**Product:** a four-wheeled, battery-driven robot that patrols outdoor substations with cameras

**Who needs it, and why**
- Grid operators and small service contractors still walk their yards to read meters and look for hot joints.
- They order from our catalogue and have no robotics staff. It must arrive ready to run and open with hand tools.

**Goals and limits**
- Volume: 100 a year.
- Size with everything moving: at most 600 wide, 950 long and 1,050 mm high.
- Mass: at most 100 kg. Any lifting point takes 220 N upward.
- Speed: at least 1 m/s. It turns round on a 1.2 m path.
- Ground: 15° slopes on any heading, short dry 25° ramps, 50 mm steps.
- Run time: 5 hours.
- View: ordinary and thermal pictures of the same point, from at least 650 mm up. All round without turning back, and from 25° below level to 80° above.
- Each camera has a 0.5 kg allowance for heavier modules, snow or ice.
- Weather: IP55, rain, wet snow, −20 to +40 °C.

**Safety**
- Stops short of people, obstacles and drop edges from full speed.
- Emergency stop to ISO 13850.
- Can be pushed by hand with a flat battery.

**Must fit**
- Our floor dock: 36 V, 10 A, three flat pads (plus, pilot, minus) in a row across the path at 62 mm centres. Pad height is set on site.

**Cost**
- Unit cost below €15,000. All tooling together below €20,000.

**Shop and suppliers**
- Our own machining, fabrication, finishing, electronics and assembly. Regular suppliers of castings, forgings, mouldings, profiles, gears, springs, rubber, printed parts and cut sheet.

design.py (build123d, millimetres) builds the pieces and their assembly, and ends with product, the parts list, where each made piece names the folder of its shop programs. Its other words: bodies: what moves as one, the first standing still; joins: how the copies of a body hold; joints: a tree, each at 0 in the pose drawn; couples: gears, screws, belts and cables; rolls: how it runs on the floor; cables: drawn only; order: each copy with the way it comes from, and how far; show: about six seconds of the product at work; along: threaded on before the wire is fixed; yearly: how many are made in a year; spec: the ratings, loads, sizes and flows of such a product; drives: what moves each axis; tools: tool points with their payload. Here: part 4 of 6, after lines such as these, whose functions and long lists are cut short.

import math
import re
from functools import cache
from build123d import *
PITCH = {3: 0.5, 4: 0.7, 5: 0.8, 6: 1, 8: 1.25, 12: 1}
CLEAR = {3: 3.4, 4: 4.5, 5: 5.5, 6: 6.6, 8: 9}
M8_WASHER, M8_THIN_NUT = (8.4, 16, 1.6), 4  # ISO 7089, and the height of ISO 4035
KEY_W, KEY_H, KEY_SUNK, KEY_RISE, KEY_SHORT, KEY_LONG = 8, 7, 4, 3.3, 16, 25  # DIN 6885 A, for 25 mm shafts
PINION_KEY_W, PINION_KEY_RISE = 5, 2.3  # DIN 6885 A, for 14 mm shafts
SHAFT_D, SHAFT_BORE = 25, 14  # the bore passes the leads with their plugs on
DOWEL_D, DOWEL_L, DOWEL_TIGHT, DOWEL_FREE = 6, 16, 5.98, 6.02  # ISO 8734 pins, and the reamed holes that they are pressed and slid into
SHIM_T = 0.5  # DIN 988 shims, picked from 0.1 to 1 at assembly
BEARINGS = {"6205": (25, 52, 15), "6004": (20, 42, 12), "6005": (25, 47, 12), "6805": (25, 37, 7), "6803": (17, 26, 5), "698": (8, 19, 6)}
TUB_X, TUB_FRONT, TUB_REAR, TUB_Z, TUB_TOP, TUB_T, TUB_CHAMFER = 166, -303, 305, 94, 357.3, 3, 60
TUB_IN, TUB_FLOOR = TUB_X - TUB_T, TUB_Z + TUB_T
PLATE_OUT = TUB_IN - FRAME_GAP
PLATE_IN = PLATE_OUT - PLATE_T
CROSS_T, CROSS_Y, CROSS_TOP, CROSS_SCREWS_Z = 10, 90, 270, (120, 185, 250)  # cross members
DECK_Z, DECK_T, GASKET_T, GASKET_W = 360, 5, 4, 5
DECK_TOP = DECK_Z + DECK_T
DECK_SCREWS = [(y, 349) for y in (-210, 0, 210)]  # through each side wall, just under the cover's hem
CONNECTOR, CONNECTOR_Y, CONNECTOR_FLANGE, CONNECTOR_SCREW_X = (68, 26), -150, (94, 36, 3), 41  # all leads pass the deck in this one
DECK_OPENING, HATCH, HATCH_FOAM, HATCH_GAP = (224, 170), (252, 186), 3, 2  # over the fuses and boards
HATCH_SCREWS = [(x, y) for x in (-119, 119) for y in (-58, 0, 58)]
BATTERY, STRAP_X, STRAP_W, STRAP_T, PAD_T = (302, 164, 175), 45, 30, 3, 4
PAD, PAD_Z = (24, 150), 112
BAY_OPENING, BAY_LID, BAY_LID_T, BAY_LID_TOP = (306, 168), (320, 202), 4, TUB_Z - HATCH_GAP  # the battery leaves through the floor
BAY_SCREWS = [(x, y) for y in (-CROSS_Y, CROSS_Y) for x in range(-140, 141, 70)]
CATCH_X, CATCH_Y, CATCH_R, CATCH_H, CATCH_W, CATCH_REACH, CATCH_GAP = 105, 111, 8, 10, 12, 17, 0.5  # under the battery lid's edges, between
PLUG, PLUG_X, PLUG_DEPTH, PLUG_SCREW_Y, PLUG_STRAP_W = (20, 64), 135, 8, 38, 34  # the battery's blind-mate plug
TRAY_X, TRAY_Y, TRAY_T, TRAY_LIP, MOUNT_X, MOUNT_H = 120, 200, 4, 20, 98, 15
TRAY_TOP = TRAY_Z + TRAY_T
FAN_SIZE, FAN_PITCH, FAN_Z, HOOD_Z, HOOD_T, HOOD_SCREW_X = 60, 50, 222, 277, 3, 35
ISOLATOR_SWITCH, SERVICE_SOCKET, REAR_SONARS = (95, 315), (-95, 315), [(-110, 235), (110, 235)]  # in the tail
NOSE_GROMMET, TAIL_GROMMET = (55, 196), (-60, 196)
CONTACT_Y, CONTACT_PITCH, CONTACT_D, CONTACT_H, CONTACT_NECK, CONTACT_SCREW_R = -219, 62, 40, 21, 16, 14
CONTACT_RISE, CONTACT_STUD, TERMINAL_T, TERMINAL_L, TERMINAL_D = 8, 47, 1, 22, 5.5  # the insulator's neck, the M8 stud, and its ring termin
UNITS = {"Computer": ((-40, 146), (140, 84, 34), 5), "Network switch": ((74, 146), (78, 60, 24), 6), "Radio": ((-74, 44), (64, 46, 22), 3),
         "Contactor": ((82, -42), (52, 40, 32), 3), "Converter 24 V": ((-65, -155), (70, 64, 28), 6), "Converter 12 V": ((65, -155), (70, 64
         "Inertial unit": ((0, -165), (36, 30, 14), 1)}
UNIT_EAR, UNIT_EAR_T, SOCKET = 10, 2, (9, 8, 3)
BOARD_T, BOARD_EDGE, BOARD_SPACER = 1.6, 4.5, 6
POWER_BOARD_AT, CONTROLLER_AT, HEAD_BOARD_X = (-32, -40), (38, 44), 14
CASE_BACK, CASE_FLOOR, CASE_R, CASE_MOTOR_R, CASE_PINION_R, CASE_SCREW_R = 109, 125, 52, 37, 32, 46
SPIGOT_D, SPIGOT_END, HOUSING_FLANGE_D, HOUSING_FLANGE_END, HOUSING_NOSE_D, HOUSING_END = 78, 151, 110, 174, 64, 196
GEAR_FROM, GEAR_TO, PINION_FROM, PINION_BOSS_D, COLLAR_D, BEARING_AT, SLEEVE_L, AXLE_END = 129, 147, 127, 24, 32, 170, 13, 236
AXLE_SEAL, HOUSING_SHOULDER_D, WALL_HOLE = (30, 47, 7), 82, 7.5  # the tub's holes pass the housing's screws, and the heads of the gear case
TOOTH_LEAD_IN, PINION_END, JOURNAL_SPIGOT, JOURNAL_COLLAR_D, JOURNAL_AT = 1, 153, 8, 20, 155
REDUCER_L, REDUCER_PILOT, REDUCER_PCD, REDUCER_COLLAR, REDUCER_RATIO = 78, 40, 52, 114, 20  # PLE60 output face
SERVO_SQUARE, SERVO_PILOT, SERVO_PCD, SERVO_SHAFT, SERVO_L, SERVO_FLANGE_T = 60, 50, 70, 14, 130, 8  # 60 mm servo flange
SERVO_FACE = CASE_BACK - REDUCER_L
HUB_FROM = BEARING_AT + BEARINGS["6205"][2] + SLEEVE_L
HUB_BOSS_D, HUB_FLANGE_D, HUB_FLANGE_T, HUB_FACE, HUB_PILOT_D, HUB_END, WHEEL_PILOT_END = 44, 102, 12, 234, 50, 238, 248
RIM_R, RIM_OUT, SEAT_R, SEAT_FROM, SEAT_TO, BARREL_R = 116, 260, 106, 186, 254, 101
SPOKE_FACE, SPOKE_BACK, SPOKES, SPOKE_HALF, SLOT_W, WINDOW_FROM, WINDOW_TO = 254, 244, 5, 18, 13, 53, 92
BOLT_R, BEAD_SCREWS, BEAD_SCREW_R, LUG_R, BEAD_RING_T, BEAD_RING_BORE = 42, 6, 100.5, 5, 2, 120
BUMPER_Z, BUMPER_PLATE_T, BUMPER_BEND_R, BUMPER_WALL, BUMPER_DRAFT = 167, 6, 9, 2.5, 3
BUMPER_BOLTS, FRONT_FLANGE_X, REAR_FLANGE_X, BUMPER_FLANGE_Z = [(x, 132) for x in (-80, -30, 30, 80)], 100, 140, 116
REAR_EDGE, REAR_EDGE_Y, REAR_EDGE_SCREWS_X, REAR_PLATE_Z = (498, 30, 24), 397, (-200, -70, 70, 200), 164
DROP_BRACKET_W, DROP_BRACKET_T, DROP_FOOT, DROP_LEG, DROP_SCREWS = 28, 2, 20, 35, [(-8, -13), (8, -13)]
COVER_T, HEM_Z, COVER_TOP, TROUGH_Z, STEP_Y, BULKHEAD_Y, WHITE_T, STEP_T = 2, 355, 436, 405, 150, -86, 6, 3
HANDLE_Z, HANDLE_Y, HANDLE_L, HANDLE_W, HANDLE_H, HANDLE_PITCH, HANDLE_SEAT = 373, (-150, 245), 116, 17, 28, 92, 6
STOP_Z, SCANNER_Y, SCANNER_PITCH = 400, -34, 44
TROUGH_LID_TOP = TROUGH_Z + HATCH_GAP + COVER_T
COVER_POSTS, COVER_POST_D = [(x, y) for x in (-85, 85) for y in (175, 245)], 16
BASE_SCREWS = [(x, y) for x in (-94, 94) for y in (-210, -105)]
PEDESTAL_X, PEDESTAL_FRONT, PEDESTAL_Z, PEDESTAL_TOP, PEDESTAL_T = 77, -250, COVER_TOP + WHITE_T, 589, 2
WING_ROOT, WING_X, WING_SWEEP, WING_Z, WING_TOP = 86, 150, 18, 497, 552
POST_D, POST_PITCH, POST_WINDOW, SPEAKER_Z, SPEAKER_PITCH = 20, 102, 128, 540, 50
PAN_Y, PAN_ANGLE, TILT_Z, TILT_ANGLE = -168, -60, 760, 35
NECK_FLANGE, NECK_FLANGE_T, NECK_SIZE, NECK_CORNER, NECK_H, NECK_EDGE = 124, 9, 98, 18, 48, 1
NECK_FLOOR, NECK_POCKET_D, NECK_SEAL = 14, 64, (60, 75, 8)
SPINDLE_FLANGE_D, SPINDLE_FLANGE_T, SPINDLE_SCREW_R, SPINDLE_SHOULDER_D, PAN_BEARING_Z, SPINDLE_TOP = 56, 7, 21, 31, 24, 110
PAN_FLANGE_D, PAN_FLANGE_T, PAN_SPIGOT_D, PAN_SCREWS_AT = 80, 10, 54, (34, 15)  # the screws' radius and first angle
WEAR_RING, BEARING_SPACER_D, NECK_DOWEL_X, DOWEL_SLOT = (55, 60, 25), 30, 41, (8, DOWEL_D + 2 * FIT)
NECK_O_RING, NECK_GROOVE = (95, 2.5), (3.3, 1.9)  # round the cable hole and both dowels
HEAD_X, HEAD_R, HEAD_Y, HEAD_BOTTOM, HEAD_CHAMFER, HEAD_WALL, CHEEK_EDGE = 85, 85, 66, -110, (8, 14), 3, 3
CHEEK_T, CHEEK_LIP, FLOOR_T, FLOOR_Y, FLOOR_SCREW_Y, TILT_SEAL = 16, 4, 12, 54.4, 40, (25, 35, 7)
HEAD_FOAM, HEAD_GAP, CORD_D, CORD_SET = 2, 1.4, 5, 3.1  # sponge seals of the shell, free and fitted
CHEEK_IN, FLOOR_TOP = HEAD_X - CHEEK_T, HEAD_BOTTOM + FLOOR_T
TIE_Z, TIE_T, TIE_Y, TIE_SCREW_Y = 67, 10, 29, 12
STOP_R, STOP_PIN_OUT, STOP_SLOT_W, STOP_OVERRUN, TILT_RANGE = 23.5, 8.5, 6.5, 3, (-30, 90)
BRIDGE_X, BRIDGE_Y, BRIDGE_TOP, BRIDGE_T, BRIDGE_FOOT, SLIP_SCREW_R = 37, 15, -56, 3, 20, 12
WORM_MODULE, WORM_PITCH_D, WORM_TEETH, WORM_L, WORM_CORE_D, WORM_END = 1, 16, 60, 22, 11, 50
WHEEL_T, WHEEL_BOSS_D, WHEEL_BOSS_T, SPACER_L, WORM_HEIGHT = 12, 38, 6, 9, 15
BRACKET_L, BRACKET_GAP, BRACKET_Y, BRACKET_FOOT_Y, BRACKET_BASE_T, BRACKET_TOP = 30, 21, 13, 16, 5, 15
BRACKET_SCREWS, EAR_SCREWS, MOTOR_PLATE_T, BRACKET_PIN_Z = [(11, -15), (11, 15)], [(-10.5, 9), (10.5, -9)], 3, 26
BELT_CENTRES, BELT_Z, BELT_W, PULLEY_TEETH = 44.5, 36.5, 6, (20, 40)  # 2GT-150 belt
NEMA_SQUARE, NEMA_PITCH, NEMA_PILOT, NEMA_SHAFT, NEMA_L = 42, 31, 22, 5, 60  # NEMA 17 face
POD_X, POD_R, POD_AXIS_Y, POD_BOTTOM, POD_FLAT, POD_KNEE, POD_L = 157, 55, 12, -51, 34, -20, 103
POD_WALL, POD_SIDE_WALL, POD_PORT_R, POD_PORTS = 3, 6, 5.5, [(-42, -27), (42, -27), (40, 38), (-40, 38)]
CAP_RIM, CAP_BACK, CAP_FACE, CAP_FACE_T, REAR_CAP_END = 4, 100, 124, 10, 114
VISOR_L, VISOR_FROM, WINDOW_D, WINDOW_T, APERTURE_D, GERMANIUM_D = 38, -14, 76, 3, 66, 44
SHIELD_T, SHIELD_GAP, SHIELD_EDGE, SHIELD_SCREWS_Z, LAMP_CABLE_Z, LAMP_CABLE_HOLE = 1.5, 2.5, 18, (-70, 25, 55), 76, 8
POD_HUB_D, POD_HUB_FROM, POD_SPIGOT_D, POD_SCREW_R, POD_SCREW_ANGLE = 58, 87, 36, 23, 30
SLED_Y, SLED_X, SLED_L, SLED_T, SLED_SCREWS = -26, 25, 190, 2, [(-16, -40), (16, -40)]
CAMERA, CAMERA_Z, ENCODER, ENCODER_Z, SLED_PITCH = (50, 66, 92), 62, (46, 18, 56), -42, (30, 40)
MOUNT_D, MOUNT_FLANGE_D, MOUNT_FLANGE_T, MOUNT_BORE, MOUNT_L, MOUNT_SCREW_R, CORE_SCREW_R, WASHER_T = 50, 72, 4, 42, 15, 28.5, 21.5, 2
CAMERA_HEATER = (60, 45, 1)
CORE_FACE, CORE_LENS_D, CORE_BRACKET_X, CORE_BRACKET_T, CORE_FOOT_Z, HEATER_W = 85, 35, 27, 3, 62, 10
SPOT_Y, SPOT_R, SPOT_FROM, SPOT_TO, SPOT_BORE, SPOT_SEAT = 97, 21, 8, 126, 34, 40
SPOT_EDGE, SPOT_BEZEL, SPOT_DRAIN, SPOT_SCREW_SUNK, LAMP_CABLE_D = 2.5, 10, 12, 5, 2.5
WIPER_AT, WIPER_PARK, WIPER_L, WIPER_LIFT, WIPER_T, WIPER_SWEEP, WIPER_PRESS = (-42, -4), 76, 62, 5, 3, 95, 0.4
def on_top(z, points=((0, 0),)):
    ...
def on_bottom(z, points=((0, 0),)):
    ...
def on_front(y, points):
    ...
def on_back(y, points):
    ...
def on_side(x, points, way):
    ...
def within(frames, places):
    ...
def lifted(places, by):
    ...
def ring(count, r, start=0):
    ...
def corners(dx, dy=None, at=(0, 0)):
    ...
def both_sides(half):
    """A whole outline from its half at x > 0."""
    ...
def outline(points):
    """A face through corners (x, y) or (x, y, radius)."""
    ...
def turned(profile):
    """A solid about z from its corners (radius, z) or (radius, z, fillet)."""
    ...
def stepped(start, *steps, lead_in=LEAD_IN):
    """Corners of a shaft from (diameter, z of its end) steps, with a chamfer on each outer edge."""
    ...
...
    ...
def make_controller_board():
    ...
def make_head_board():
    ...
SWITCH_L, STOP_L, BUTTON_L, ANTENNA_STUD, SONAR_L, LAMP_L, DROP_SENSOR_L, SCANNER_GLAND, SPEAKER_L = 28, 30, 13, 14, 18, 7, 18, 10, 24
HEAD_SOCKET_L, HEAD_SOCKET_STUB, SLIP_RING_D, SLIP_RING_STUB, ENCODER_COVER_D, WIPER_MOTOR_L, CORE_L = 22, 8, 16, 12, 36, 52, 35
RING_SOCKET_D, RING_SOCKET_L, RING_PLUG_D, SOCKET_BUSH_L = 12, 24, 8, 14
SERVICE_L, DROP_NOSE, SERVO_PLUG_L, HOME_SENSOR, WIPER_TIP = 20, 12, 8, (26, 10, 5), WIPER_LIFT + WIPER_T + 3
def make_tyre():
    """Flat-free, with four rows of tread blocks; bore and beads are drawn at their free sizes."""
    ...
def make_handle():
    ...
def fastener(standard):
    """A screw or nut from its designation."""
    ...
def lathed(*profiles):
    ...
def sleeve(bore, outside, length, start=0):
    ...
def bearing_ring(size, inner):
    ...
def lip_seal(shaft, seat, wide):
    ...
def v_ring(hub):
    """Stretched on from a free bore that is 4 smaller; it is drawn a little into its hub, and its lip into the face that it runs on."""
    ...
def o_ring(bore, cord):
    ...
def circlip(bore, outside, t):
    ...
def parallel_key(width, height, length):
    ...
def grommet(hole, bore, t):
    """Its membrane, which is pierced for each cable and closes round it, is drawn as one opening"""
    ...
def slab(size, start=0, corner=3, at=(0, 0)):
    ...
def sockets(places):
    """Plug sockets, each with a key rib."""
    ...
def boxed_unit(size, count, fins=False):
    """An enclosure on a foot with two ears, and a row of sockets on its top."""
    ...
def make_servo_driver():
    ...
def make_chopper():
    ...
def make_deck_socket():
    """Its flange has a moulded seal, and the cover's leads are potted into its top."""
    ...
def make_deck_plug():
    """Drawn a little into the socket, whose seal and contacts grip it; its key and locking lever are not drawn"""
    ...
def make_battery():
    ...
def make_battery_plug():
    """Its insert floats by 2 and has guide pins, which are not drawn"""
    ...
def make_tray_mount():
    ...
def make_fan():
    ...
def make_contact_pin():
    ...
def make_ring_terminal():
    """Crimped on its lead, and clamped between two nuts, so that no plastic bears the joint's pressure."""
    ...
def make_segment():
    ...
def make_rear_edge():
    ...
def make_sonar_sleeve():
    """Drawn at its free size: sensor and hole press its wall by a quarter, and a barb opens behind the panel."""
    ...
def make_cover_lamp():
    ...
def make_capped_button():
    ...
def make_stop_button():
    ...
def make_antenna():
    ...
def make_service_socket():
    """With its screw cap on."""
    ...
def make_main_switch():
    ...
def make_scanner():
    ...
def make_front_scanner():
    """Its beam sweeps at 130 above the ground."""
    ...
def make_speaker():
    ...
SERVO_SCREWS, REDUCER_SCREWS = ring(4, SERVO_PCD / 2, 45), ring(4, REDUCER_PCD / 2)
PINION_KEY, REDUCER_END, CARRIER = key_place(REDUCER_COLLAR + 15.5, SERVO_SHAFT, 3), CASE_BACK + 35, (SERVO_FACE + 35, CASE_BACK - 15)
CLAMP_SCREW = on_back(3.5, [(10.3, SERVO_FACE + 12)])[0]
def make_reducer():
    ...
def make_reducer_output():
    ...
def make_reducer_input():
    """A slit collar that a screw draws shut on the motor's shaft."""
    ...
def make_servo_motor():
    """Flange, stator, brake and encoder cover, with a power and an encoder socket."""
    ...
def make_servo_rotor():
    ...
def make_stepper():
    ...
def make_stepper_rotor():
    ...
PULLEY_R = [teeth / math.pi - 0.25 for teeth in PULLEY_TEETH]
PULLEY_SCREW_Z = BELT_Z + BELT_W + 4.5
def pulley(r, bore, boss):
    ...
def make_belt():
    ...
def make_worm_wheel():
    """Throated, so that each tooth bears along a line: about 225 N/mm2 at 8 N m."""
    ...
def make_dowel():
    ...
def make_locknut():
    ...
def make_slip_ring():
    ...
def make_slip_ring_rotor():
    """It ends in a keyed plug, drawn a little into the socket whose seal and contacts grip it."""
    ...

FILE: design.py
def make_ring_socket():
    """The slim upper end of the head's lead: it passes up the spindle's bore."""
    floor = TILT_Z + BRIDGE_TOP - SLIP_RING_STUB - PEDESTAL_TOP - SPINDLE_TOP
    return lathed([(0, -RING_SOCKET_L), *stepped(-RING_SOCKET_L, (RING_SOCKET_D, 0)), (RING_PLUG_D / 2, 0), (RING_PLUG_D / 2, floor), (0, floor)])


def make_head_socket():
    stub = SHAFT_BORE / 2 - 0.1
    return lathed([(0, -HEAD_SOCKET_L), (9, -HEAD_SOCKET_L), (9, 0), (stub, 0), (stub, HEAD_SOCKET_STUB), (0, HEAD_SOCKET_STUB)])


def make_breather():
    return lathed([(0, -7), (6, -7), (6, 0), (8.5, 0), (8.5, 5, 1.5), (0, 5)])


def make_spot_lamp():
    r = SPOT_BORE / 2 - 0.1
    return lathed([(0, 0), (r, 0), (r, SPOT_SEAT - 1), (r - 2, SPOT_SEAT - 1), (0, SPOT_SEAT - 4)])


def make_lamp_grommet():
    """Moulded onto the lamp's lead, whose two-pole plug passes the hole; its sleeve stands 4 above the sun shield."""
    with BuildPart() as bush:
        add(grommet(LAMP_CABLE_HOLE, LAMP_CABLE_D, POD_SIDE_WALL))
        rod(LAMP_CABLE_HOLE - 0.4, 0, SHIELD_GAP + SHIELD_T + 4, LAMP_CABLE_D)
    return bush.part


def make_home_sensor():
    with BuildPart() as sensor:
        slab(HOME_SENSOR, corner=1.5, at=((HOME_SENSOR[0] - HOME_SENSOR[1]) / 2, 0))
        drill(on_top(HOME_SENSOR[2]), CLEAR[3], HOME_SENSOR[2])
    return sensor.part


def sled_unit(size, z, lens=False):
    with BuildPart() as unit:
        slab(size, z - size[2] / 2, at=(0, SLED_Y + size[1] / 2))
        if lens:
            add(WINDOW * turned([(0, z), (24, z), (24, CAP_FLOOR + 4), (21, CAP_FLOOR + 4), (19, CAP_FLOOR), (0, CAP_FLOOR + 2)]))
        else:
            sockets(ENCODER_SOCKETS)
        drill(sled_screws(z), 3, 6)
    return unit.part


def sled_screws(z):
    return within(on_back(SLED_Y, [(0, z)]), on_bottom(0, SLED_UNIT_SCREWS))


def make_camera_heater():
    with BuildPart() as heater:
        slab(CAMERA_HEATER)
    return heater.part


def make_thermal_core():
    with BuildPart() as core:
        rod(MOUNT_D, -3, 0)
        rod(CORE_LENS_D, 0, 28)
        slab((CORE_L, CORE_L, CORE_L - 3), -CORE_L)
        drill(on_top(0, ring(2, CORE_SCREW_R)), CLEAR[3], 3)
    return core.part


def make_wiper_shaft():
    with BuildPart() as shaft:
        add(turned([(0, -25), (4, -25), (4, -15.05), (2.5, -15.05), (2.5, WIPER_LIFT), (2, WIPER_LIFT),
                    (2, WIPER_LIFT + WIPER_T - 0.1), (1.5, WIPER_LIFT + WIPER_T - 0.1), (1.5, WIPER_TIP), (0, WIPER_TIP)]))
        with Locations((1.5, 0, WIPER_LIFT)):
            Box(2, 5, WIPER_T, align=(Align.MIN, Align.CENTER, Align.MIN), mode=Mode.SUBTRACT)
    return shaft.part


def make_wiper_motor():
    return lathed([(0, -WIPER_MOTOR_L), (6, -WIPER_MOTOR_L), (6, -CAP_FACE_T), (4, -CAP_FACE_T), (4, 0), (2.55, 0), (2.55, -15), (4.2, -15), (4.2, -25.05), (0, -25.05)])


def make_wiper_blade():
    """Its lip is drawn as far into the glass as it bends over."""
    with BuildPart() as blade:
        with BuildSketch(Plane.YZ.offset(16)):
            add(outline(both_sides([(0.5, -0.1 - WIPER_PRESS), (0.8, WIPER_LIFT - 2), (2, WIPER_LIFT - 2), (2, WIPER_LIFT)])))
        extrude(amount=WIPER_L - 17)
    return blade.part


# ---------------------------------------------------------------- Where each copy lies

FANS = on_back(TUB_FRONT + TUB_T, [(0, FAN_Z)]) + on_front(TUB_REAR - TUB_T, [(0, FAN_Z)])
SONARS = WING_SONARS + BUMPER_SONARS + on_back(TUB_REAR, REAR_SONARS)
DROP_SENSORS = within(DROP_BRACKETS, [DROP_SEAT])
MAIN_SWITCH, SERVICE = on_back(TUB_REAR, [ISOLATOR_SWITCH]), on_back(TUB_REAR, [SERVICE_SOCKET])
TERMINALS = on_top(TUB_Z + CONTACT_RISE + M8_THIN_NUT, CONTACTS)
NECK_BOLTS = within([NECK], on_top(NECK_FLANGE_T, corners(POST_PITCH)))
HEAD_BOARD = HEAD * on_bottom(TIE_Z - TIE_T / 2 - BOARD_SPACER, [(HEAD_BOARD_X, 0)])[0]
BOARD_FEET = TRAY_BOARD_SCREWS + within([HEAD_BOARD], on_top(-BOARD_SPACER, board_holes("Head board")))
WORMS = [drive * Rot(0, 0, turn) for drive, turn in zip(WORM_DRIVES, (-90, -90 - WORM_TEETH * (-TILT_ANGLE % (360 / WORM_TEETH))))]
STEPPER_AXES = within(WORM_DRIVES, on_top(0, [(BELT_CENTRES, 0)]))
BACK_ENDS = within(PODS, [Rot(0, 180, 0)])
THERMAL_AXIS, WIPER_AXIS = [THERMAL_POD * WINDOW], [CAMERA_POD * WIPER]
HOME_SENSORS = [HEAD * PAN_HOME, CHEEKS[0] * TILT_HOME]
BATTERY_PLUG = on_top(CROSS_TOP + STRAP_T, [(PLUG_X, 0)])
behind = lambda places, t: within(places, on_bottom(-t))

AT = {
    "Contact insulator": on_top(TUB_Z, CONTACTS),
    "Insulator screw": within(on_top(TUB_FLOOR, CONTACTS), on_top(0, CONTACT_SCREWS)),
    "Contact pin": on_top(TUB_Z - CONTACT_H, CONTACTS),
    "Contact nut": on_top(TUB_Z + CONTACT_RISE, CONTACTS),
    "Ring terminal": TERMINALS,
    "Terminal washer": lifted(TERMINALS, TERMINAL_T),
    "Terminal nut": lifted(TERMINALS, TERMINAL_T + M8_WASHER[2]),
    "Brake chopper": CHOPPER_SEAT,
    "Chopper screw": within(CHOPPER_SEAT, on_bottom(-TUB_T, CHOPPER_EARS)),
    "Chopper nut": within(CHOPPER_SEAT, on_top(UNIT_EAR_T, CHOPPER_EARS)),
    "Fan": FANS,
    "Fan screw": on_front(TUB_FRONT, FAN_SCREWS) + on_back(TUB_REAR, FAN_SCREWS),
    "Hood screw": on_back(TUB_REAR + HOOD_T, HOOD_SCREWS),
    "Hood nut": on_front(TUB_REAR - TUB_T, HOOD_SCREWS),
    "Wall grommet": on_front(TUB_FRONT, [NOSE_GROMMET]) + on_back(TUB_REAR, [TAIL_GROMMET]),
    "Main switch": MAIN_SWITCH,
    "Service socket": SERVICE,
    "Panel nut": behind(MAIN_SWITCH + SERVICE, TUB_T) + behind([*KNOBS, STOP_BUTTON], COVER_T),
    "Sonar sleeve": SONARS,
    "Ultrasonic sensor": SONARS,
    "Bumper block": BLOCKS,
    "Block screw": within(BLOCKS, on_bottom(-BUMPER_PLATE_T, BLOCK_SCREW)),
    "Bumper segment": SEGMENTS,
    "Segment screw": within(SEGMENTS, on_top(BUMPER_PLATE_T, SEGMENT_SCREWS)) + on_top(REAR_PLATE_Z, REAR_EDGE_SCREWS),
    "Rear safety edge": on_top(REAR_PLATE_Z - BUMPER_PLATE_T, [(0, REAR_EDGE_Y)]),
    "Sensor bracket": DROP_BRACKETS,
    "Sensor bracket screw": within(DROP_BRACKETS, on_bottom(-DROP_BRACKET_T, DROP_SCREWS)),
    "Drop sensor": DROP_SENSORS,
    "Sensor nut": within(DROP_SENSORS, on_top(0) + on_bottom(-DROP_BRACKET_T)),
    "Front scanner": FRONT_SCANNER_SEAT,
    "Front scanner screw": within(FRONT_SCANNER_SEAT, on_top(UNIT_EAR_T, FRONT_SCANNER_EARS)),
    "Bumper bolt": on_back(TUB_FRONT + TUB_T, BUMPER_BOLTS) + on_front(TUB_REAR - TUB_T, BUMPER_BOLTS),
    "Bumper nut": on_front(TUB_FRONT - BUMPER_PLATE_T, BUMPER_BOLTS) + on_back(TUB_REAR + BUMPER_PLATE_T, BUMPER_BOLTS),
    "Side plate": SIDES,
    "Frame shim": SIDES,
    "Cross member": on_front(-CROSS_Y, [(0, 0)]) + on_front(CROSS_Y, [(0, 0)]),
    "Cross screw": within(SIDES, on_top(PLATE_OUT, CROSS_SCREWS)),
    "Servo driver": within(SIDES, DRIVER_SEATS),
    "Driver screw": within(within(SIDES, DRIVER_SEATS), on_top(UNIT_EAR_T, DRIVER_EARS)),
    "Gear case": DRIVES,
    "Case screw": within(DRIVES, on_top(PLATE_OUT - CASE_SCREW_SEAT[1], CASE_SCREWS)),
    "Bearing 6004 outer": lifted(DRIVES, CASE_FLOOR - BEARINGS["6004"][2]),
    "Bearing 6004 inner": lifted(DRIVES, CASE_FLOOR - BEARINGS["6004"][2]),
    "Reducer": MOTORS,
    "Reducer output": PINIONS,
    "Reducer input": MOTORS,
    "Reducer screw": within(MOTORS, on_top(CASE_FLOOR, REDUCER_SCREWS)),
    "Clamp screw": within(MOTORS, [CLAMP_SCREW]),
    "Servo motor": MOTORS[::3],
    "Servo rotor": MOTORS[::3],
    "Rear servo motor": MOTORS[1:3],
    "Rear servo rotor": MOTORS[1:3],
    "Servo screw": within(MOTORS, on_bottom(SERVO_FACE - SERVO_FLANGE_T, SERVO_SCREWS)),
    "Pinion key": within(PINIONS, [PINION_KEY]),
    "Pinion": PINIONS,
    "Pinion journal": PINIONS,
    "Pinion screw": lifted(PINIONS, JOURNAL_END - JOURNAL_SEAT[1]),
    "Bearing 6803 outer": lifted(PINIONS, JOURNAL_AT),
    "Bearing 6803 inner": lifted(PINIONS, JOURNAL_AT),
    "Bearing housing": DRIVES,
    "Housing O-ring": lifted(DRIVES, O_RING_AT),
    "Housing gasket": DRIVES,
    "Housing screw": within(DRIVES, on_top(HOUSING_FLANGE_END, HOUSING_SCREWS)),
    "Bearing 6205 outer": lifted(DRIVES, BEARING_AT),
    "Bearing 6205 inner": lifted(DRIVES, BEARING_AT),
    "Bearing circlip": lifted(DRIVES, BEARING_AT - CIRCLIP_T),
    "Axle seal": lifted(DRIVES, HOUSING_END - AXLE_SEAL[2]),
    "Seal sleeve": lifted(WHEELS, HUB_FROM - SLEEVE_L),
    "Axle": WHEELS,
    "Short key": within(WHEELS, [GEAR_KEY]) + within([SHAFT], POD_KEYS),
    "Spur gear": WHEELS,
    "Gear circlip": lifted(WHEELS, GEAR_FROM - GEAR_CLIP_T),
    "Hub key": within(WHEELS, [HUB_KEY]) + [NECK * SPINDLE_KEY, SHAFT * TILT_KEY],
    "Hub": WHEELS,
    "Hub V-ring": lifted(WHEELS, HOUSING_END),
    "Axle washer": lifted(WHEELS, HUB_END),
    "Axle screw": lifted(WHEELS, HUB_END + 4),
    "Wheel": WHEELS,
    "Tyre": WHEELS,
    "Bead ring": WHEELS,
    "Bead screw": within(WHEELS, on_bottom(SEAT_FROM - BEAD_RING_T, ring(BEAD_SCREWS, BEAD_SCREW_R))),
    "Wheel bolt": within(WHEELS, on_top(SPOKE_FACE - 8, ring(SPOKES, BOLT_R))),
    "Battery": on_top(BAY_LID_TOP),
    "Battery lid screw": on_bottom(BAY_LID_TOP - BAY_LID_T, BAY_SCREWS),
    "Lid catch": CATCH_SEATS,
    "Catch nut": CATCH_NUTS,
    "Catch screw": lifted(CATCH_SEATS, CATCH_H),
    "Plug strap": on_top(CROSS_TOP, [(PLUG_X, 0)]),
    "Battery plug": BATTERY_PLUG,
    "Plug screw": within(BATTERY_PLUG, on_top(UNIT_EAR_T, PLUG_SCREWS)),
    "Battery strap": on_top(CROSS_TOP, ring(2, STRAP_X)),
    "Battery pad": on_top(CROSS_TOP, ring(2, STRAP_X)) + [Rot(0, 0, turn) * on_side(wall, [(0, PAD_Z)], 1)[0]
                                                          for turn, wall in ((0, PLATE_IN), (180, PLATE_IN), (-90, CROSS_Y - CROSS_T / 2), (90, CROSS_Y - CROSS_T / 2))],
    "Strap screw": on_top(CROSS_TOP + STRAP_T, STRAP_SCREWS),
    "Tray mount": on_top(CROSS_TOP, corners(2 * MOUNT_X, 2 * CROSS_Y)),
    "Tray screw": on_top(TRAY_TOP, corners(2 * MOUNT_X, 2 * CROSS_Y)),
    **{name: on_top(TRAY_TOP, [at]) for name, (at, *_) in UNITS.items()},
    "Unit screw": lifted(UNIT_SCREWS, UNIT_EAR_T),
    "Power board": on_top(TRAY_TOP + BOARD_SPACER, [POWER_BOARD_AT]),
    "Controller board": on_top(TRAY_TOP + BOARD_SPACER, [CONTROLLER_AT]),
    "Head board": [HEAD_BOARD],
    "Board spacer": BOARD_FEET,
    "Board screw": lifted(BOARD_FEET, BOARD_SPACER + BOARD_T),
    "Deck socket": CONNECTOR_SEAT,
    "Deck socket screw": within(CONNECTOR_SEAT, on_top(CONNECTOR_FLANGE[2], CONNECTOR_SCREWS)),
    "Deck plug": CONNECTOR_SEAT,
    "Deck lug": LUGS,
    "Lug screw": lifted(within(LUGS, LUG_SCREWS), DECK_T),
    "Deck screw": within(SIDES, on_top(TUB_X, DECK_SCREWS)),
    "Hatch spacer": on_top(DECK_TOP, HATCH_SCREWS) + on_top(BAY_LID_TOP, BAY_SCREWS),

    "Hatch screw": on_top(DECK_TOP + HATCH_GAP + DECK_T, HATCH_SCREWS),
    "Post": on_top(DECK_TOP, POSTS),
    "Post screw": on_bottom(DECK_Z, POSTS),
    "Cover post": on_top(DECK_TOP, COVER_POSTS),
    "Cover post screw": on_bottom(DECK_Z, COVER_POSTS),
    "Lid screw": on_top(COVER_TOP + WHITE_T, COVER_POSTS),
    "Base screw": on_bottom(COVER_TOP - COVER_T, BASE_SCREWS),
    "Wing plate": [Pos(0, 0, z) * Rot(0, turn, 0) for turn in (0, 180) for z in (WING_Z + PEDESTAL_T / 2, WING_TOP - PEDESTAL_T / 2)],
    "Wing screw": WING_SCREWS,
    "Clinch nut": behind(within(HANDLES, on_top(0, HANDLE_SCREWS)) + on_top(TROUGH_Z, TROUGH_SCREWS), COVER_T),
    "Handle": HANDLES,
    "Handle screw": within(HANDLES, on_top(HANDLE_SEAT, HANDLE_SCREWS)),
    "Cover lamp": LAMPS,
    "Capped button": KNOBS,
    "Stop button": [STOP_BUTTON],
    "Antenna": ANTENNAS,
    "Antenna nut": behind(ANTENNAS[:1], BUMPER_PLATE_T) + behind(ANTENNAS[1:], WHITE_T),
    "Trough spacer": on_top(TROUGH_Z, TROUGH_SCREWS),
    "Trough screw": on_top(TROUGH_LID_TOP, TROUGH_SCREWS),
    "Laser scanner": on_top(TROUGH_LID_TOP, [(0, SCANNER_Y)]),
    "Scanner screw": on_bottom(TROUGH_LID_TOP - COVER_T, SCANNER_SCREWS),
    "Speaker": on_front(BULKHEAD_Y - PEDESTAL_T, [(0, SPEAKER_Z)]),
    "Speaker screw": on_back(BULKHEAD_Y, SPEAKER_SCREWS),
    "Neck": [NECK],
    "Neck O-ring": lifted([NECK], NECK_GROOVE[1] / 2),
    "Neck washer": NECK_BOLTS,
    "Neck screw": lifted(NECK_BOLTS, M8_WASHER[2]),
    "Neck seal": lifted([NECK], NECK_H - NECK_SEAL[2]),
    "Spindle": [NECK],
    "Spindle screw": within([NECK], on_bottom(0, ring(4, SPINDLE_SCREW_R, 45))),
    "Head socket": lifted([NECK], NECK_FLOOR - 8),
    "Ring socket": lifted([NECK], SPINDLE_TOP),
    "Socket bush": lifted([NECK], SPINDLE_TOP - SOCKET_BUSH_L),
    "Dowel": within([NECK], on_top(-WHITE_T, NECK_DOWELS)) + within(CHEEKS, on_top(CHEEK_IN - DOWEL_L / 2, CHEEK_DOWELS)),
    "Pan hub": [NECK * Rot(0, 0, PAN_ANGLE)],
    "Wear ring": lifted([NECK], PAN_FLOOR - FLOOR_T - PAN_FLANGE_T - WEAR_RING[2]),
    "Bearing spacer": lifted([NECK], PAN_BEARING_Z + BEARINGS["6005"][2]),
    "Bearing 6005 outer": [NECK * Pos(0, 0, z) for z in (PAN_BEARING_Z, PAN_FLOOR - BEARINGS["6005"][2])],
    "Bearing 6005 inner": [NECK * Pos(0, 0, z) for z in (PAN_BEARING_Z, PAN_FLOOR - BEARINGS["6005"][2])],
    "Head floor": [HEAD],
    "Floor screw": within([HEAD], on_top(FLOOR_TOP, PAN_SCREWS)),
    "Wheel spacer": [NECK * Pos(0, 0, PAN_FLOOR), SHAFT * Pos(0, 0, -CHEEK_IN)],
    "Worm wheel": [NECK * Pos(0, 0, PAN_FLOOR + SPACER_L), SHAFT * Pos(0, 0, SPACER_L - CHEEK_IN)],
    "Tilt shim": lifted([SHAFT], TILT_SHOULDER - SHIM_T),
    "Locknut": lifted([NECK], SPINDLE_NUT),
    "Home sensor": HOME_SENSORS,
    "Home sensor screw": lifted(HOME_SENSORS, HOME_SENSOR[2]),
    "Worm bracket": WORM_DRIVES,
    "Bracket pin": within(WORM_DRIVES, lifted(BRACKET_PINS, -DOWEL_L / 2)),
    "Bracket screw": within(WORM_DRIVES, lifted(BRACKET_FEET, BRACKET_BASE_T)),
    "Bearing 698 outer": within(WORM_DRIVES, [Pos(0, 0, z) for z in (-BRACKET_GAP - BEARINGS["698"][2], WORM_SHOULDER)]),
    "Bearing 698 inner": within(WORM_DRIVES, [Pos(0, 0, z) for z in (-BRACKET_GAP - BEARINGS["698"][2], WORM_SHOULDER)]),
    "Worm": WORMS,
    "Worm shim": lifted(WORM_DRIVES, BRACKET_L - SHIM_T),
    "Motor plate": WORM_DRIVES,
    "Motor plate screw": within(WORM_DRIVES, on_top(BRACKET_L + MOTOR_PLATE_T, EAR_SCREWS)),
    "Stepper": lifted(STEPPER_AXES, BRACKET_L),
    "Stepper rotor": lifted(STEPPER_AXES, BRACKET_L),
    "Stepper screw": within(STEPPER_AXES, on_top(BRACKET_L + MOTOR_PLATE_T, corners(NEMA_PITCH))),
    "Worm pulley": WORMS,
    "Motor pulley": STEPPER_AXES,
    "Pulley screw": within(WORMS, on_side(8.5, [(0, PULLEY_SCREW_Z)], 1)) + within(STEPPER_AXES, on_side(7, [(0, PULLEY_SCREW_Z)], 1)),
    "Belt": WORM_DRIVES,
    "Ring bridge": [HEAD],
    "Bridge screw": within([HEAD], on_top(FLOOR_TOP + BRIDGE_T, BRIDGE_SCREWS)),
    "Slip ring": lifted([HEAD], BRIDGE_TOP),
    "Slip ring rotor": lifted([HEAD], BRIDGE_TOP),
    "Slip ring screw": within([HEAD], on_top(BRIDGE_TOP + 2, ring(2, SLIP_SCREW_R))),
    "Cheek": CHEEKS,
    "Cheek screw": within(CHEEKS, on_top(HEAD_X, CHEEK_SCREWS)),
    "Bearing 6805 outer": lifted(CHEEKS, CHEEK_IN),
    "Bearing 6805 inner": lifted(CHEEKS, CHEEK_IN),
    "Tilt seal": lifted(CHEEKS, HEAD_X - TILT_SEAL[2]),
    "Stop pin": within(CHEEKS[:1], on_bottom(CHEEK_IN + DOWEL_L - STOP_PIN_OUT, STOP_PIN)),
    "Tilt shaft": [SHAFT],
    "Tie bar": [HEAD],
    "Head shell": CHEEKS[1:],
    "Head gasket": CHEEKS,
    "Sponge cord": within(CHEEKS[1:], on_top(0, [(-CORD_Y, CORD_Z), (CORD_Y, CORD_Z)])),
    "Pod hub": SHAFT_ENDS,
    "V-ring": lifted(SHAFT_ENDS, HEAD_X),
    "Pod hub screw": within(SHAFT_ENDS, on_bottom(POD_HUB_FROM + 5, POD_SCREWS)),
    "Pod set screw": within(SHAFT_ENDS, lifted([POD_SET_SCREW], SHAFT_D / 2 + 16)),
    "Camera tube": [CAMERA_POD],
    "Thermal tube": [THERMAL_POD],
    "Pod gasket": lifted(PODS + BACK_ENDS, POD_L),
    "Camera cap": [CAMERA_POD],
    "Thermal cap": [THERMAL_POD],
    "Front cap screw": within(PODS, on_top(CAP_FACE, POD_PORTS)),
    "Rear cap": BACK_ENDS,
    "Rear cap screw": within(BACK_ENDS, on_top(REAR_CAP_END, POD_PORTS)),
    "Breather": within(BACK_ENDS, [WINDOW * Pos(0, 0, REAR_CAP_END)]),
    "Sun shield": PODS,
    "Shield washer": within(PODS, on_back(POD_AXIS_Y + POD_R, SHIELD_SCREWS)),
    "Shield screw": within([CAMERA_POD], on_back(POD_AXIS_Y + SHIELD_R + SHIELD_T, SHIELD_SCREWS[:1])) + within([THERMAL_POD], on_back(POD_AXIS_Y + SHIELD_R + SHIELD_T, SHIELD_SCREWS)),
    "Lamp grommet": within([CAMERA_POD], on_back(POD_AXIS_Y + POD_R, [(0, LAMP_CABLE_Z)])),
    "Lamp housing": [CAMERA_POD],
    "Lamp screw": within([CAMERA_POD], on_back(SPOT_Y + SPOT_R - SPOT_SCREW_SUNK, SHIELD_SCREWS[1:])),
    "Spot lamp": within([CAMERA_POD], on_top(SPOT_TO - SPOT_SEAT, [(0, SPOT_Y)])),
    "Lamp set screw": within([CAMERA_POD], lifted(SPOT_SET_SCREW, -0.1)),
    "Sled": PODS,
    "Sled screw": within(PODS, on_bottom(CAP_FLOOR - SLED_T, SLED_SCREWS)),
    "Sled buffer": within(PODS, on_front(SLED_Y - SLED_T, [(0, CAP_FLOOR - SLED_L + 9)])),
    "Zoom camera": [CAMERA_POD],
    "Camera heater": within([CAMERA_POD], on_side(CAMERA[0] / 2, [(SLED_Y + CAMERA[1] / 2, CAMERA_Z)], 1)),
    "Video encoder": PODS,
    "Module screw": lifted(within(PODS, sled_screws(ENCODER_Z)) + within([CAMERA_POD], sled_screws(CAMERA_Z))
                           + within([THERMAL_POD], on_front(SLED_Y, CORE_FOOT_SCREWS)), SLED_T),
    "Camera glass": [CAMERA_POD * WINDOW * Pos(0, 0, CAP_FACE - WINDOW_T - 0.1)],
    "Wiper motor": WIPER_AXIS,
    "Wiper shaft": WIPER_AXIS,
    "Wiper arm": WIPER_AXIS,
    "Wiper blade": WIPER_AXIS,
    "Wiper nut": lifted(WIPER_AXIS, WIPER_LIFT + WIPER_T),
    "Isolator": THERMAL_AXIS,
    "Isolator O-ring": lifted(THERMAL_AXIS, sum(ISOLATOR_GROOVE[:2]) / 2),
    "Germanium window": lifted(THERMAL_AXIS, GERMANIUM_Z),
    "Window O-ring": lifted(THERMAL_AXIS, GERMANIUM_Z + GERMANIUM_T + WINDOW_GLAND[1] / 2),
    "Window pad": THERMAL_AXIS,
    "Isolator washer": THERMAL_AXIS,
    "Thermal mount": THERMAL_AXIS,
    "Mount screw": within(THERMAL_AXIS, on_bottom(MOUNT_FLANGE, ring(3, MOUNT_SCREW_R, 90))),
    "Band heater": lifted(THERMAL_AXIS, MOUNT_BACK + 2),
    "Core bracket": [THERMAL_POD],
    "Thermal core": lifted(THERMAL_AXIS, CORE_FACE),
    "Core screw": within(THERMAL_AXIS, on_bottom(CORE_FACE - 3, ring(2, CORE_SCREW_R))),
}

# Screws are A2 stainless with a pre-applied patch, which locks and seals each thread; those that pass an outer wall have a sealing coat under the head
FASTENERS = {
    "Insulator screw": "ISO7380 M4x12", "Fan screw": "ISO7380 M4x12", "Hood screw": "ISO7380 M4x12", "Block screw": "TAPPING 4.2x19",
    "Segment screw": "ISO7380 M4x12", "Bumper bolt": "ISO4762 M8x20", "Bumper nut": "ISO10511 M8", "Cross screw": "ISO10642 M5x20",
    "Driver screw": "ISO7380 M4x8", "Case screw": "ISO4762 M4x12", "Reducer screw": "ISO7380 M5x25", "Servo screw": "ISO4762 M5x16",
    "Pinion screw": "ISO4762 M5x20", "Housing screw": "ISO4762 M6x30", "Axle screw": "ISO7380 M8x20", "Bead screw": "ISO7380 M4x10",
    "Wheel bolt": "ISO4762 M8x25", "Strap screw": "ISO7380 M5x12", "Tray screw": "ISO7380 M5x10", "Unit screw": "ISO7380 M4x6",
    "Board screw": "ISO4762 M3x12", "Deck screw": "ISO4762 M5x20", "Post screw": "ISO7380 M8x20", "Cover post screw": "ISO7380 M5x16",
    "Lid screw": "ISO10642 M5x20", "Base screw": "ISO7380 M5x8", "Clinch nut": "CLINCH M5", "Handle screw": "ISO7380 M5x10",
    "Antenna nut": "ISO4035 M12x1", "Scanner screw": "ISO7380 M4x8", "Speaker screw": "ISO7380 M4x6", "Neck screw": "ISO4017 M8x30",
    "Spindle screw": "ISO10642 M5x20", "Floor screw": "ISO10642 M5x20", "Home sensor screw": "ISO7380 M3x10", "Bracket screw": "ISO4762 M5x10",
    "Motor plate screw": "ISO10642 M3x8", "Stepper screw": "ISO7380 M3x6", "Pulley screw": "ISO4026 M3x5", "Bridge screw": "ISO7380 M4x10",
    "Slip ring screw": "ISO7380 M3x5", "Cheek screw": "ISO10642 M5x25", "Hatch screw": "ISO7380 M4x12", "Pod hub screw": "ISO4762 M5x16",
    "Pod set screw": "ISO4026 M5x16", "Front cap screw": "ISO10642 M4x30", "Rear cap screw": "ISO10642 M4x20", "Shield screw": "ISO7380 M4x10",
    "Lamp screw": "ISO4762 M4x55", "Sled screw": "ISO7380 M3x6", "Module screw": "ISO7380 M3x6", "Wiper nut": "DIN1587 M3",
    "Clamp screw": "ISO4762 M3x10", "Mount screw": "ISO4762 M3x12", "Core screw": "ISO4762 M3x6", "Sensor nut": "ISO4035 M12x1",
    "Hood nut": "ISO10511 M4", "Contact nut": "ISO4035 M8", "Trough screw": "ISO7380 M5x10", "Battery lid screw": "ISO7380 M4x20", "Plug screw": "ISO7380 M4x6",
    "Front scanner screw": "ISO7380 M4x8", "Sensor bracket screw": "ISO7380 M4x8", "Terminal nut": "ISO10511 M8", "Chopper screw": "ISO7380 M4x12",
    "Chopper nut": "ISO10511 M4", "Lug screw": "ISO7380 M4x12", "Deck socket screw": "ISO7380 M4x8", "Wing screw": "ISO7380 M3x4",
    "Catch nut": "CLINCH M5", "Catch screw": "ISO7380 M5x16",
}


def copies(name, piece=None):
    piece = piece or fastener(FASTENERS[name])
    return [place * piece for place in AT[name]]


if __name__ == "__main__":
    assembly = Compound(children=[
        Location() * make_tub(),  # Tub-1
        Location() * make_tub_nose(),  # Tub nose-1
        Location() * make_tub_tail(),  # Tub tail-1
        Location() * make_fan_hood(),  # Fan hood-1
        Location() * make_bumper_shell(),  # Bumper shell-1
        Location() * make_bumper_plate(),  # Bumper plate-1
        Location() * make_rear_bumper_plate(),  # Rear bumper plate-1
        Location() * make_battery_lid(),  # Battery lid-1
        Location() * make_battery_gasket(),  # Battery gasket-1
        Location() * make_tray(),  # Tray-1
        Location() * make_deck(),  # Deck-1
        Location() * make_deck_gasket(),  # Deck gasket-1
        Location() * make_hatch(),  # Hatch-1
        Location() * make_hatch_gasket(),  # Hatch gasket-1
        Location() * make_front_cover(),  # Front cover-1
        Location() * make_bulkhead(),  # Bulkhead-1
        Location() * make_middle_cover(),  # Middle cover-1
        Location() * make_trough_lid(),  # Trough lid-1
        Location() * make_trough_gasket(),  # Trough gasket-1
        Location() * make_rear_cover(),  # Rear cover-1
        Location() * make_step_panel(),  # Step panel-1
        Location() * make_lid(),  # Lid-1
        Location() * make_pedestal_base(),  # Pedestal base-1
        Location() * make_pedestal_front(),  # Pedestal front-1
        Location() * make_pedestal_body(),  # Pedestal body-1
        Location() * make_pedestal_top(),  # Pedestal top-1
        *copies("Contact insulator", make_contact_insulator()),  # Contact insulator
        *copies("Insulator screw"),  # Insulator screw
        *copies("Contact pin", make_contact_pin()),  # Contact pin
        *copies("Contact nut"),  # Contact nut
        *copies("Ring terminal", make_ring_terminal()),  # Ring terminal
        *copies("Terminal washer", sleeve(*M8_WASHER)),  # Terminal washer
        *copies("Terminal nut"),  # Terminal nut
        *copies("Brake chopper", make_chopper()),  # Brake chopper
        *copies("Chopper screw"),  # Chopper screw
        *copies("Chopper nut"),  # Chopper nut
        *copies("Fan", make_fan()),  # Fan
        *copies("Fan screw"),  # Fan screw
        *copies("Hood screw"),  # Hood screw
        *copies("Hood nut"),  # Hood nut
        *copies("Wall grommet", grommet(20, 13, TUB_T)),  # Wall grommet
        *copies("Main switch", make_main_switch()),  # Main switch
        *copies("Service socket", make_service_socket()),  # Service socket
        *copies("Panel nut", sleeve(22, 28, 4)),  # Panel nut
        *copies("Sonar sleeve", make_sonar_sleeve()),  # Sonar sleeve
        *copies("Ultrasonic sensor", sleeve(0, 17, SONAR_L + 2, -SONAR_L)),  # Ultrasonic sensor
        *copies("Bumper block", make_bumper_block()),  # Bumper block
        *copies("Block screw"),  # Block screw
        *copies("Bumper segment", make_segment()),  # Bumper segment
        *copies("Segment screw"),  # Segment screw
        *copies("Rear safety edge", make_rear_edge()),  # Rear safety edge
        *copies("Sensor bracket", make_sensor_bracket()),  # Sensor bracket
        *copies("Sensor bracket screw"),  # Sensor bracket screw
        *copies("Drop sensor", sleeve(0, 12, DROP_SENSOR_L + DROP_NOSE, -DROP_NOSE)),  # Drop sensor
        *copies("Sensor nut"),  # Sensor nut
        *copies("Front scanner", make_front_scanner()),  # Front scanner
        *copies("Front scanner screw"),  # Front scanner screw
        *copies("Bumper bolt"),  # Bumper bolt
        *copies("Bumper nut"),  # Bumper nut
        *copies("Side plate", make_side_plate()),  # Side plate
        *copies("Frame shim", make_frame_shim()),  # Frame shim
        *copies("Cross member", make_cross_member()),  # Cross member
        *copies("Cross screw"),  # Cross screw
        *copies("Servo driver", make_servo_driver()),  # Servo driver
        *copies("Driver screw"),  # Driver screw
        *copies("Gear case", make_gear_case()),  # Gear case
        *copies("Case screw"),  # Case screw
        *copies("Bearing 6004 outer", bearing_ring("6004", inner=False)),  # Bearing 6004 outer
        *copies("Bearing 6004 inner", bearing_ring("6004", inner=True)),  # Bearing 6004 inner
        *copies("Reducer", make_reducer()),  # Reducer
        *copies("Reducer output", make_reducer_output()),  # Reducer output
        *copies("Reducer input", make_reducer_input()),  # Reducer input
        *copies("Reducer screw"),  # Reducer screw
        *copies("Clamp screw"),  # Clamp screw
        *copies("Servo motor", make_servo_motor()),  # Servo motor
        *copies("Servo rotor", make_servo_rotor()),  # Servo rotor
        *copies("Rear servo motor", make_servo_motor()),  # Rear servo motor
        *copies("Rear servo rotor", make_servo_rotor()),  # Rear servo rotor
        *copies("Servo screw"),  # Servo screw
        *copies("Pinion key", parallel_key(PINION_KEY_W, PINION_KEY_W, KEY_LONG)),  # Pinion key
        *copies("Pinion", make_pinion()),  # Pinion
        *copies("Pinion journal", make_pinion_journal()),  # Pinion journal
        *copies("Pinion screw"),  # Pinion screw
        *copies("Bearing 6803 outer", bearing_ring("6803", inner=False)),  # Bearing 6803 outer
        *copies("Bearing 6803 inner", bearing_ring("6803", inner=True)),  # Bearing 6803 inner
        *copies("Bearing housing", make_bearing_housing()),  # Bearing housing
        *copies("Housing O-ring", o_ring(75, 2)),  # Housing O-ring
        *copies("Housing gasket", make_housing_gasket()),  # Housing gasket
        *copies("Housing screw"),  # Housing screw
        *copies("Bearing 6205 outer", bearing_ring("6205", inner=False)),  # Bearing 6205 outer
        *copies("Bearing 6205 inner", bearing_ring("6205", inner=True)),  # Bearing 6205 inner
        *copies("Bearing circlip", circlip(46, CIRCLIP_D, CIRCLIP_T)),  # Bearing circlip
        *copies("Axle seal", lip_seal(*AXLE_SEAL)),  # Axle seal
        *copies("Seal sleeve", sleeve(SHAFT_D, AXLE_SEAL[0], SLEEVE_L)),  # Seal sleeve
        *copies("Axle", make_axle()),  # Axle
        *copies("Short key", parallel_key(KEY_W, KEY_H, KEY_SHORT)),  # Short key
        *copies("Spur gear", make_spur_gear()),  # Spur gear
        *copies("Gear circlip", circlip(GEAR_CLIP_D, 30, GEAR_CLIP_T)),  # Gear circlip
        *copies("Hub key", parallel_key(KEY_W, KEY_H, KEY_LONG)),  # Hub key
        *copies("Hub", make_hub()),  # Hub
        *copies("Hub V-ring", v_ring(HUB_BOSS_D)),  # Hub V-ring
        *copies("Axle washer", sleeve(8.4, 38, 4)),  # Axle washer
        *copies("Axle screw"),  # Axle screw
        *copies("Wheel", make_wheel()),  # Wheel
        *copies("Tyre", make_tyre()),  # Tyre
        *copies("Bead ring", make_bead_ring()),  # Bead ring
        *copies("Bead screw"),  # Bead screw
        *copies("Wheel bolt"),  # Wheel bolt
        *copies("Battery", make_battery()),  # Battery
        *copies("Battery lid screw"),  # Battery lid screw
        *copies("Lid catch", make_lid_catch()),  # Lid catch
        *copies("Catch nut"),  # Catch nut
        *copies("Catch screw"),  # Catch screw
        *copies("Plug strap", make_plug_strap()),  # Plug strap
        *copies("Battery plug", make_battery_plug()),  # Battery plug
        *copies("Plug screw"),  # Plug screw
        *copies("Battery strap", make_battery_strap()),  # Battery strap
        *copies("Battery pad", make_battery_pad()),  # Battery pad
        *copies("Strap screw"),  # Strap screw
        *copies("Tray mount", make_tray_mount()),  # Tray mount
        *copies("Tray screw"),  # Tray screw
        *copies("Computer", boxed_unit(*UNITS["Computer"][1:], fins=True)),  # Computer
        *copies("Network switch", boxed_unit(*UNITS["Network switch"][1:])),  # Network switch
        *copies("Radio", boxed_unit(*UNITS["Radio"][1:])),  # Radio
        *copies("Contactor", boxed_unit(*UNITS["Contactor"][1:])),  # Contactor
        *copies("Converter 24 V", boxed_unit(*UNITS["Converter 24 V"][1:], fins=True)),  # Converter 24 V
        *copies("Converter 12 V", boxed_unit(*UNITS["Converter 12 V"][1:], fins=True)),  # Converter 12 V
        *copies("Inertial unit", boxed_unit(*UNITS["Inertial unit"][1:])),  # Inertial unit
        *copies("Unit screw"),  # Unit screw
        *copies("Power board", make_power_board()),  # Power board
        *copies("Controller board", make_controller_board()),  # Controller board
        *copies("Head board", make_head_board()),  # Head board
        *copies("Board spacer", sleeve(3.2, 6, BOARD_SPACER)),  # Board spacer
        *copies("Board screw"),  # Board screw
        *copies("Deck socket", make_deck_socket()),  # Deck socket
        *copies("Deck socket screw"),  # Deck socket screw
        *copies("Deck plug", make_deck_plug()),  # Deck plug
        *copies("Deck lug", make_deck_lug()),  # Deck lug
        *copies("Lug screw"),  # Lug screw
        *copies("Deck screw"),  # Deck screw
        *copies("Hatch spacer", sleeve(4.3, 8, HATCH_GAP)),  # Hatch spacer
        *copies("Hatch screw"),  # Hatch screw
        *copies("Post", make_post()),  # Post
        *copies("Post screw"),  # Post screw
        *copies("Cover post", make_cover_post()),  # Cover post
        *copies("Cover post screw"),  # Cover post screw
        *copies("Lid screw"),  # Lid screw
        *copies("Base screw"),  # Base screw
        *copies("Wing plate", make_wing_plate()),  # Wing plate
        *copies("Wing screw"),  # Wing screw
        *copies("Clinch nut"),  # Clinch nut
        *copies("Handle", make_handle()),  # Handle
        *copies("Handle screw"),  # Handle screw
        *copies("Cover lamp", make_cover_lamp()),  # Cover lamp
        *copies("Capped button", make_capped_button()),  # Capped button
        *copies("Stop button", make_stop_button()),  # Stop button
        *copies("Antenna", make_antenna()),  # Antenna
        *copies("Antenna nut"),  # Antenna nut
        *copies("Trough spacer", sleeve(5.3, 8, HATCH_GAP)),  # Trough spacer
        *copies("Trough screw"),  # Trough screw
        *copies("Laser scanner", make_scanner()),  # Laser scanner
        *copies("Scanner screw"),  # Scanner screw
        *copies("Speaker", make_speaker()),  # Speaker
        *copies("Speaker screw"),  # Speaker screw

        *copies("Neck", make_neck()),  # Neck
        *copies("Neck O-ring", o_ring(*NECK_O_RING)),  # Neck O-ring
        *copies("Neck washer", sleeve(*M8_WASHER)),  # Neck washer
        *copies("Neck screw"),  # Neck screw
        *copies("Neck seal", lip_seal(*NECK_SEAL)),  # Neck seal
        *copies("Spindle", make_spindle()),  # Spindle
        *copies("Spindle screw"),  # Spindle screw
        *copies("Head socket", make_head_socket()),  # Head socket
        *copies("Ring socket", make_ring_socket()),  # Ring socket
        *copies("Socket bush", sleeve(RING_SOCKET_D - 0.2, SHAFT_BORE + 0.2, SOCKET_BUSH_L)),  # Socket bush
        *copies("Dowel", make_dowel()),  # Dowel
        *copies("Pan hub", make_pan_hub()),  # Pan hub
        *copies("Wear ring", sleeve(*WEAR_RING)),  # Wear ring
        *copies("Bearing spacer", make_bearing_spacer()),  # Bearing spacer
        *copies("Bearing 6005 outer", bearing_ring("6005", inner=False)),  # Bearing 6005 outer
        *copies("Bearing 6005 inner", bearing_ring("6005", inner=True)),  # Bearing 6005 inner
        *copies("Head floor", make_head_floor()),  # Head floor
        *copies("Floor screw"),  # Floor screw
        *copies("Wheel spacer", make_wheel_spacer()),  # Wheel spacer
        *copies("Worm wheel", make_worm_wheel()),  # Worm wheel
        *copies("Tilt shim", sleeve(SHAFT_D + 0.1, 35, SHIM_T)),  # Tilt shim
        *copies("Locknut", make_locknut()),  # Locknut
        *copies("Home sensor", make_home_sensor()),  # Home sensor
        *copies("Home sensor screw"),  # Home sensor screw
        *copies("Worm bracket", make_worm_bracket()),  # Worm bracket
        *copies("Bracket pin", make_dowel()),  # Bracket pin
        *copies("Bracket screw"),  # Bracket screw
        *copies("Bearing 698 outer", bearing_ring("698", inner=False)),  # Bearing 698 outer
        *copies("Bearing 698 inner", bearing_ring("698", inner=True)),  # Bearing 698 inner
        *copies("Worm", make_worm()),  # Worm
        *copies("Worm shim", sleeve(13, 18.9, SHIM_T)),  # Worm shim
        *copies("Motor plate", make_motor_plate()),  # Motor plate
        *copies("Motor plate screw"),  # Motor plate screw
        *copies("Stepper", make_stepper()),  # Stepper
        *copies("Stepper rotor", make_stepper_rotor()),  # Stepper rotor
        *copies("Stepper screw"),  # Stepper screw
        *copies("Worm pulley", pulley(PULLEY_R[1], 8, 17)),  # Worm pulley
        *copies("Motor pulley", pulley(PULLEY_R[0], NEMA_SHAFT, 14)),  # Motor pulley
        *copies("Pulley screw"),  # Pulley screw
        *copies("Belt", make_belt()),  # Belt
        *copies("Ring bridge", make_ring_bridge()),  # Ring bridge
        *copies("Bridge screw"),  # Bridge screw
        *copies("Slip ring", make_slip_ring()),  # Slip ring
        *copies("Slip ring rotor", make_slip_ring_rotor()),  # Slip ring rotor
        *copies("Slip ring screw"),  # Slip ring screw
        *copies("Cheek", make_cheek()),  # Cheek
        *copies("Cheek screw"),  # Cheek screw
        *copies("Bearing 6805 outer", bearing_ring("6805", inner=False)),  # Bearing 6805 outer
        *copies("Bearing 6805 inner", bearing_ring("6805", inner=True)),  # Bearing 6805 inner
        *copies("Tilt seal", lip_seal(*TILT_SEAL)),  # Tilt seal
        *copies("Stop pin", make_dowel()),  # Stop pin
        *copies("Tilt shaft", make_tilt_shaft()),  # Tilt shaft
        *copies("Tie bar", make_tie_bar()),  # Tie bar
        *copies("Head shell", make_head_shell()),  # Head shell
        *copies("Head gasket", make_head_gasket()),  # Head gasket
        *copies("Sponge cord", sleeve(0, CORD_D, 2 * SHELL_X, -SHELL_X)),  # Sponge cord
        *copies("Pod hub", make_pod_hub()),  # Pod hub
        *copies("V-ring", v_ring(POD_HUB_D)),  # V-ring
        *copies("Pod hub screw"),  # Pod hub screw
        *copies("Pod set screw"),  # Pod set screw
        *copies("Camera tube", make_camera_tube()),  # Camera tube
        *copies("Thermal tube", make_thermal_tube()),  # Thermal tube
        *copies("Pod gasket", make_pod_gasket()),  # Pod gasket
        *copies("Camera cap", make_camera_cap()),  # Camera cap
        *copies("Thermal cap", make_thermal_cap()),  # Thermal cap
        *copies("Front cap screw"),  # Front cap screw
        *copies("Rear cap", make_rear_cap()),  # Rear cap
        *copies("Rear cap screw"),  # Rear cap screw
        *copies("Breather", make_breather()),  # Breather
        *copies("Sun shield", make_sun_shield()),  # Sun shield
        *copies("Shield washer", sleeve(4.2, 10, SHIELD_GAP + 0.3)),  # Shield washer
        *copies("Shield screw"),  # Shield screw
        *copies("Lamp grommet", make_lamp_grommet()),  # Lamp grommet
        *copies("Lamp housing", make_lamp_housing()),  # Lamp housing
        *copies("Lamp screw"),  # Lamp screw
        *copies("Spot lamp", make_spot_lamp()),  # Spot lamp
        *copies("Lamp set screw", fastener("ISO4026 M3x4")),  # Lamp set screw
        *copies("Sled", make_sled()),  # Sled
        *copies("Sled screw"),  # Sled screw
        *copies("Sled buffer", sleeve(0, 12, SLED_Y - SLED_T - POD_BOTTOM - POD_WALL + 0.5)),  # Sled buffer
        *copies("Zoom camera", sled_unit(CAMERA, CAMERA_Z, lens=True)),  # Zoom camera
        *copies("Camera heater", make_camera_heater()),  # Camera heater
        *copies("Video encoder", sled_unit(ENCODER, ENCODER_Z)),  # Video encoder
        *copies("Module screw"),  # Module screw
        *copies("Camera glass", sleeve(0, WINDOW_D, WINDOW_T)),  # Camera glass
        *copies("Wiper motor", make_wiper_motor()),  # Wiper motor
        *copies("Wiper shaft", make_wiper_shaft()),  # Wiper shaft
        *copies("Wiper arm", make_wiper_arm()),  # Wiper arm
        *copies("Wiper blade", make_wiper_blade()),  # Wiper blade
        *copies("Wiper nut"),  # Wiper nut
        *copies("Isolator", make_isolator()),  # Isolator
        *copies("Isolator O-ring", o_ring(63, 1.5)),  # Isolator O-ring
        *copies("Germanium window", sleeve(0, GERMANIUM_OD, GERMANIUM_T)),  # Germanium window
        *copies("Window O-ring", o_ring(45, 1.5)),  # Window O-ring
        *copies("Window pad", make_window_pad()),  # Window pad
        *copies("Isolator washer", make_isolator_washer()),  # Isolator washer
        *copies("Thermal mount", make_thermal_mount()),  # Thermal mount
        *copies("Mount screw"),  # Mount screw
        *copies("Band heater", sleeve(MOUNT_D + 0.1, MOUNT_D + 2, HEATER_W)),  # Band heater
        *copies("Core bracket", make_core_bracket()),  # Core bracket
        *copies("Thermal core", make_thermal_core()),  # Thermal core
        *copies("Core screw"),  # Core screw
    ])


# ---------------------------------------------------------------- The product

xyz = lambda v: [round(c, 3) + 0.0 for c in v]
origin = lambda place: xyz(place.position)
outward = lambda place, way=1: [round(c * way, 6) + 0.0 for c in Plane(place).z_dir]


def named(name, *numbers):
    """Copies of a piece by their numbers; all of them if none is given."""
    return [f"{name}-{k}" for k in numbers or range(1, len(AT.get(name, [0])) + 1)]


def share(name, k, of=4):
    """The copies that belong to the k-th of several like units."""
    each = len(AT[name]) // of
    return named(name, *range(k * each + 1, (k + 1) * each + 1))


def place_of(copy):
    name, _, number = copy.rpartition("-")
    return AT[name][int(number) - 1] if name in AT else Location()


def female(places, m, depth, pitch=None):
    return [{"male": False, "d": m, "pitch": pitch or PITCH[m], "from": origin(p), "to": origin(p * Pos(0, 0, -depth))} for p in places]


def male(m, pitch, start, end):
    return [{"male": True, "d": m, "pitch": pitch, "from": [0, 0, start], "to": [0, 0, end]}]


def made(material, finish, *names):
    return {name: {"folder": name.lower().replace(" ", "_"), "material": material, "finish": finish} for name in names}


def bought(designation, finish, material, grams=None, **more):
    """A unit of several materials is listed by that of its case or rail"""
    return {"bought": designation, "finish": finish, "material": material, **({"grams": grams} if grams else {}), **more}


SHEET, BAR, PROFILE, STEEL, STAINLESS = "aluminium 5052-H32", "aluminium 6061-T6", "aluminium 6063-T6", "steel C45", "stainless steel 304"
BLACK, BLUE, WHITE, GREY = "#24272d paint", "#3f6394 paint", "#dfe4ea paint", "#cdd2cd paint"
SCREW_FINISH = {"Cheek screw": GREY, "Wing screw": WHITE, "Deck screw": BLACK, "Contact nut": "brass"}
REDUCER_NAME = f"planetary reducer PLE60, {REDUCER_RATIO}:1, 44 N m"
SERVO_NAME, REAR_SERVO_NAME = (f"60 mm servo motor 36 V 200 W 3000 rpm 0.64 N m, with 24 V spring-applied brake of {brake} N m and encoder" for brake in (0.64, 1))
STEPPER_NAME = "NEMA 17 stepper motor 24 V 1.5 A 0.45 N m with encoder"
SLIP_RING_NAME = "capsule slip ring, 12 circuits of 2 A with 100BASE-T, with a keyed plug on its rotor"
WIPER_NAME = "12 mm geared wiper motor 24 V 1 W with encoder and sealed M8 bush"

PIECES = {
    **made(SHEET, BLACK, "Tub", "Tub nose", "Tub tail", "Fan hood", "Bead ring", "Bumper plate", "Rear bumper plate", "Battery lid", "Sensor bracket"),
    **made(SHEET, BLUE, "Front cover", "Middle cover", "Rear cover", "Bulkhead", "Trough lid"),
    **made(SHEET, WHITE, "Lid", "Pedestal base", "Pedestal front", "Pedestal body", "Pedestal top", "Wing plate"),
    **made(SHEET, "aluminium", "Tray", "Deck", "Hatch", "Battery strap", "Plug strap", "Frame shim", "Motor plate", "Ring bridge", "Sled", "Core bracket"),
    **made(SHEET, GREY, "Sun shield"),
    **made(BAR, "aluminium", "Side plate", "Cross member", "Post", "Cover post", "Gear case", "Tie bar", "Worm bracket", "Thermal mount", "Deck lug"),
    **made(BAR, "black anodised aluminium", "Bearing housing", "Hub", "Pan hub", "Pod hub", "Lid catch"),
    **made(BAR, GREY, "Neck", "Head floor", "Cheek", "Camera cap", "Thermal cap", "Rear cap"),
    **made(PROFILE, GREY, "Head shell", "Camera tube", "Thermal tube"),
    **made("aluminium A356", WHITE, "Wheel"),
    **made(STEEL, "blackened steel", "Axle", "Spur gear", "Pinion", "Pinion journal", "Worm"),
    **made("stainless steel 303", "stainless steel", "Spindle", "Tilt shaft", "Wheel spacer", "Bearing spacer"),
    **made(STAINLESS, "stainless steel", "Wiper arm"),
    **made("ASA", "#2c2f35 plastic", "Bumper shell"),
    **made("ABS", "black plastic", "Bumper block"),
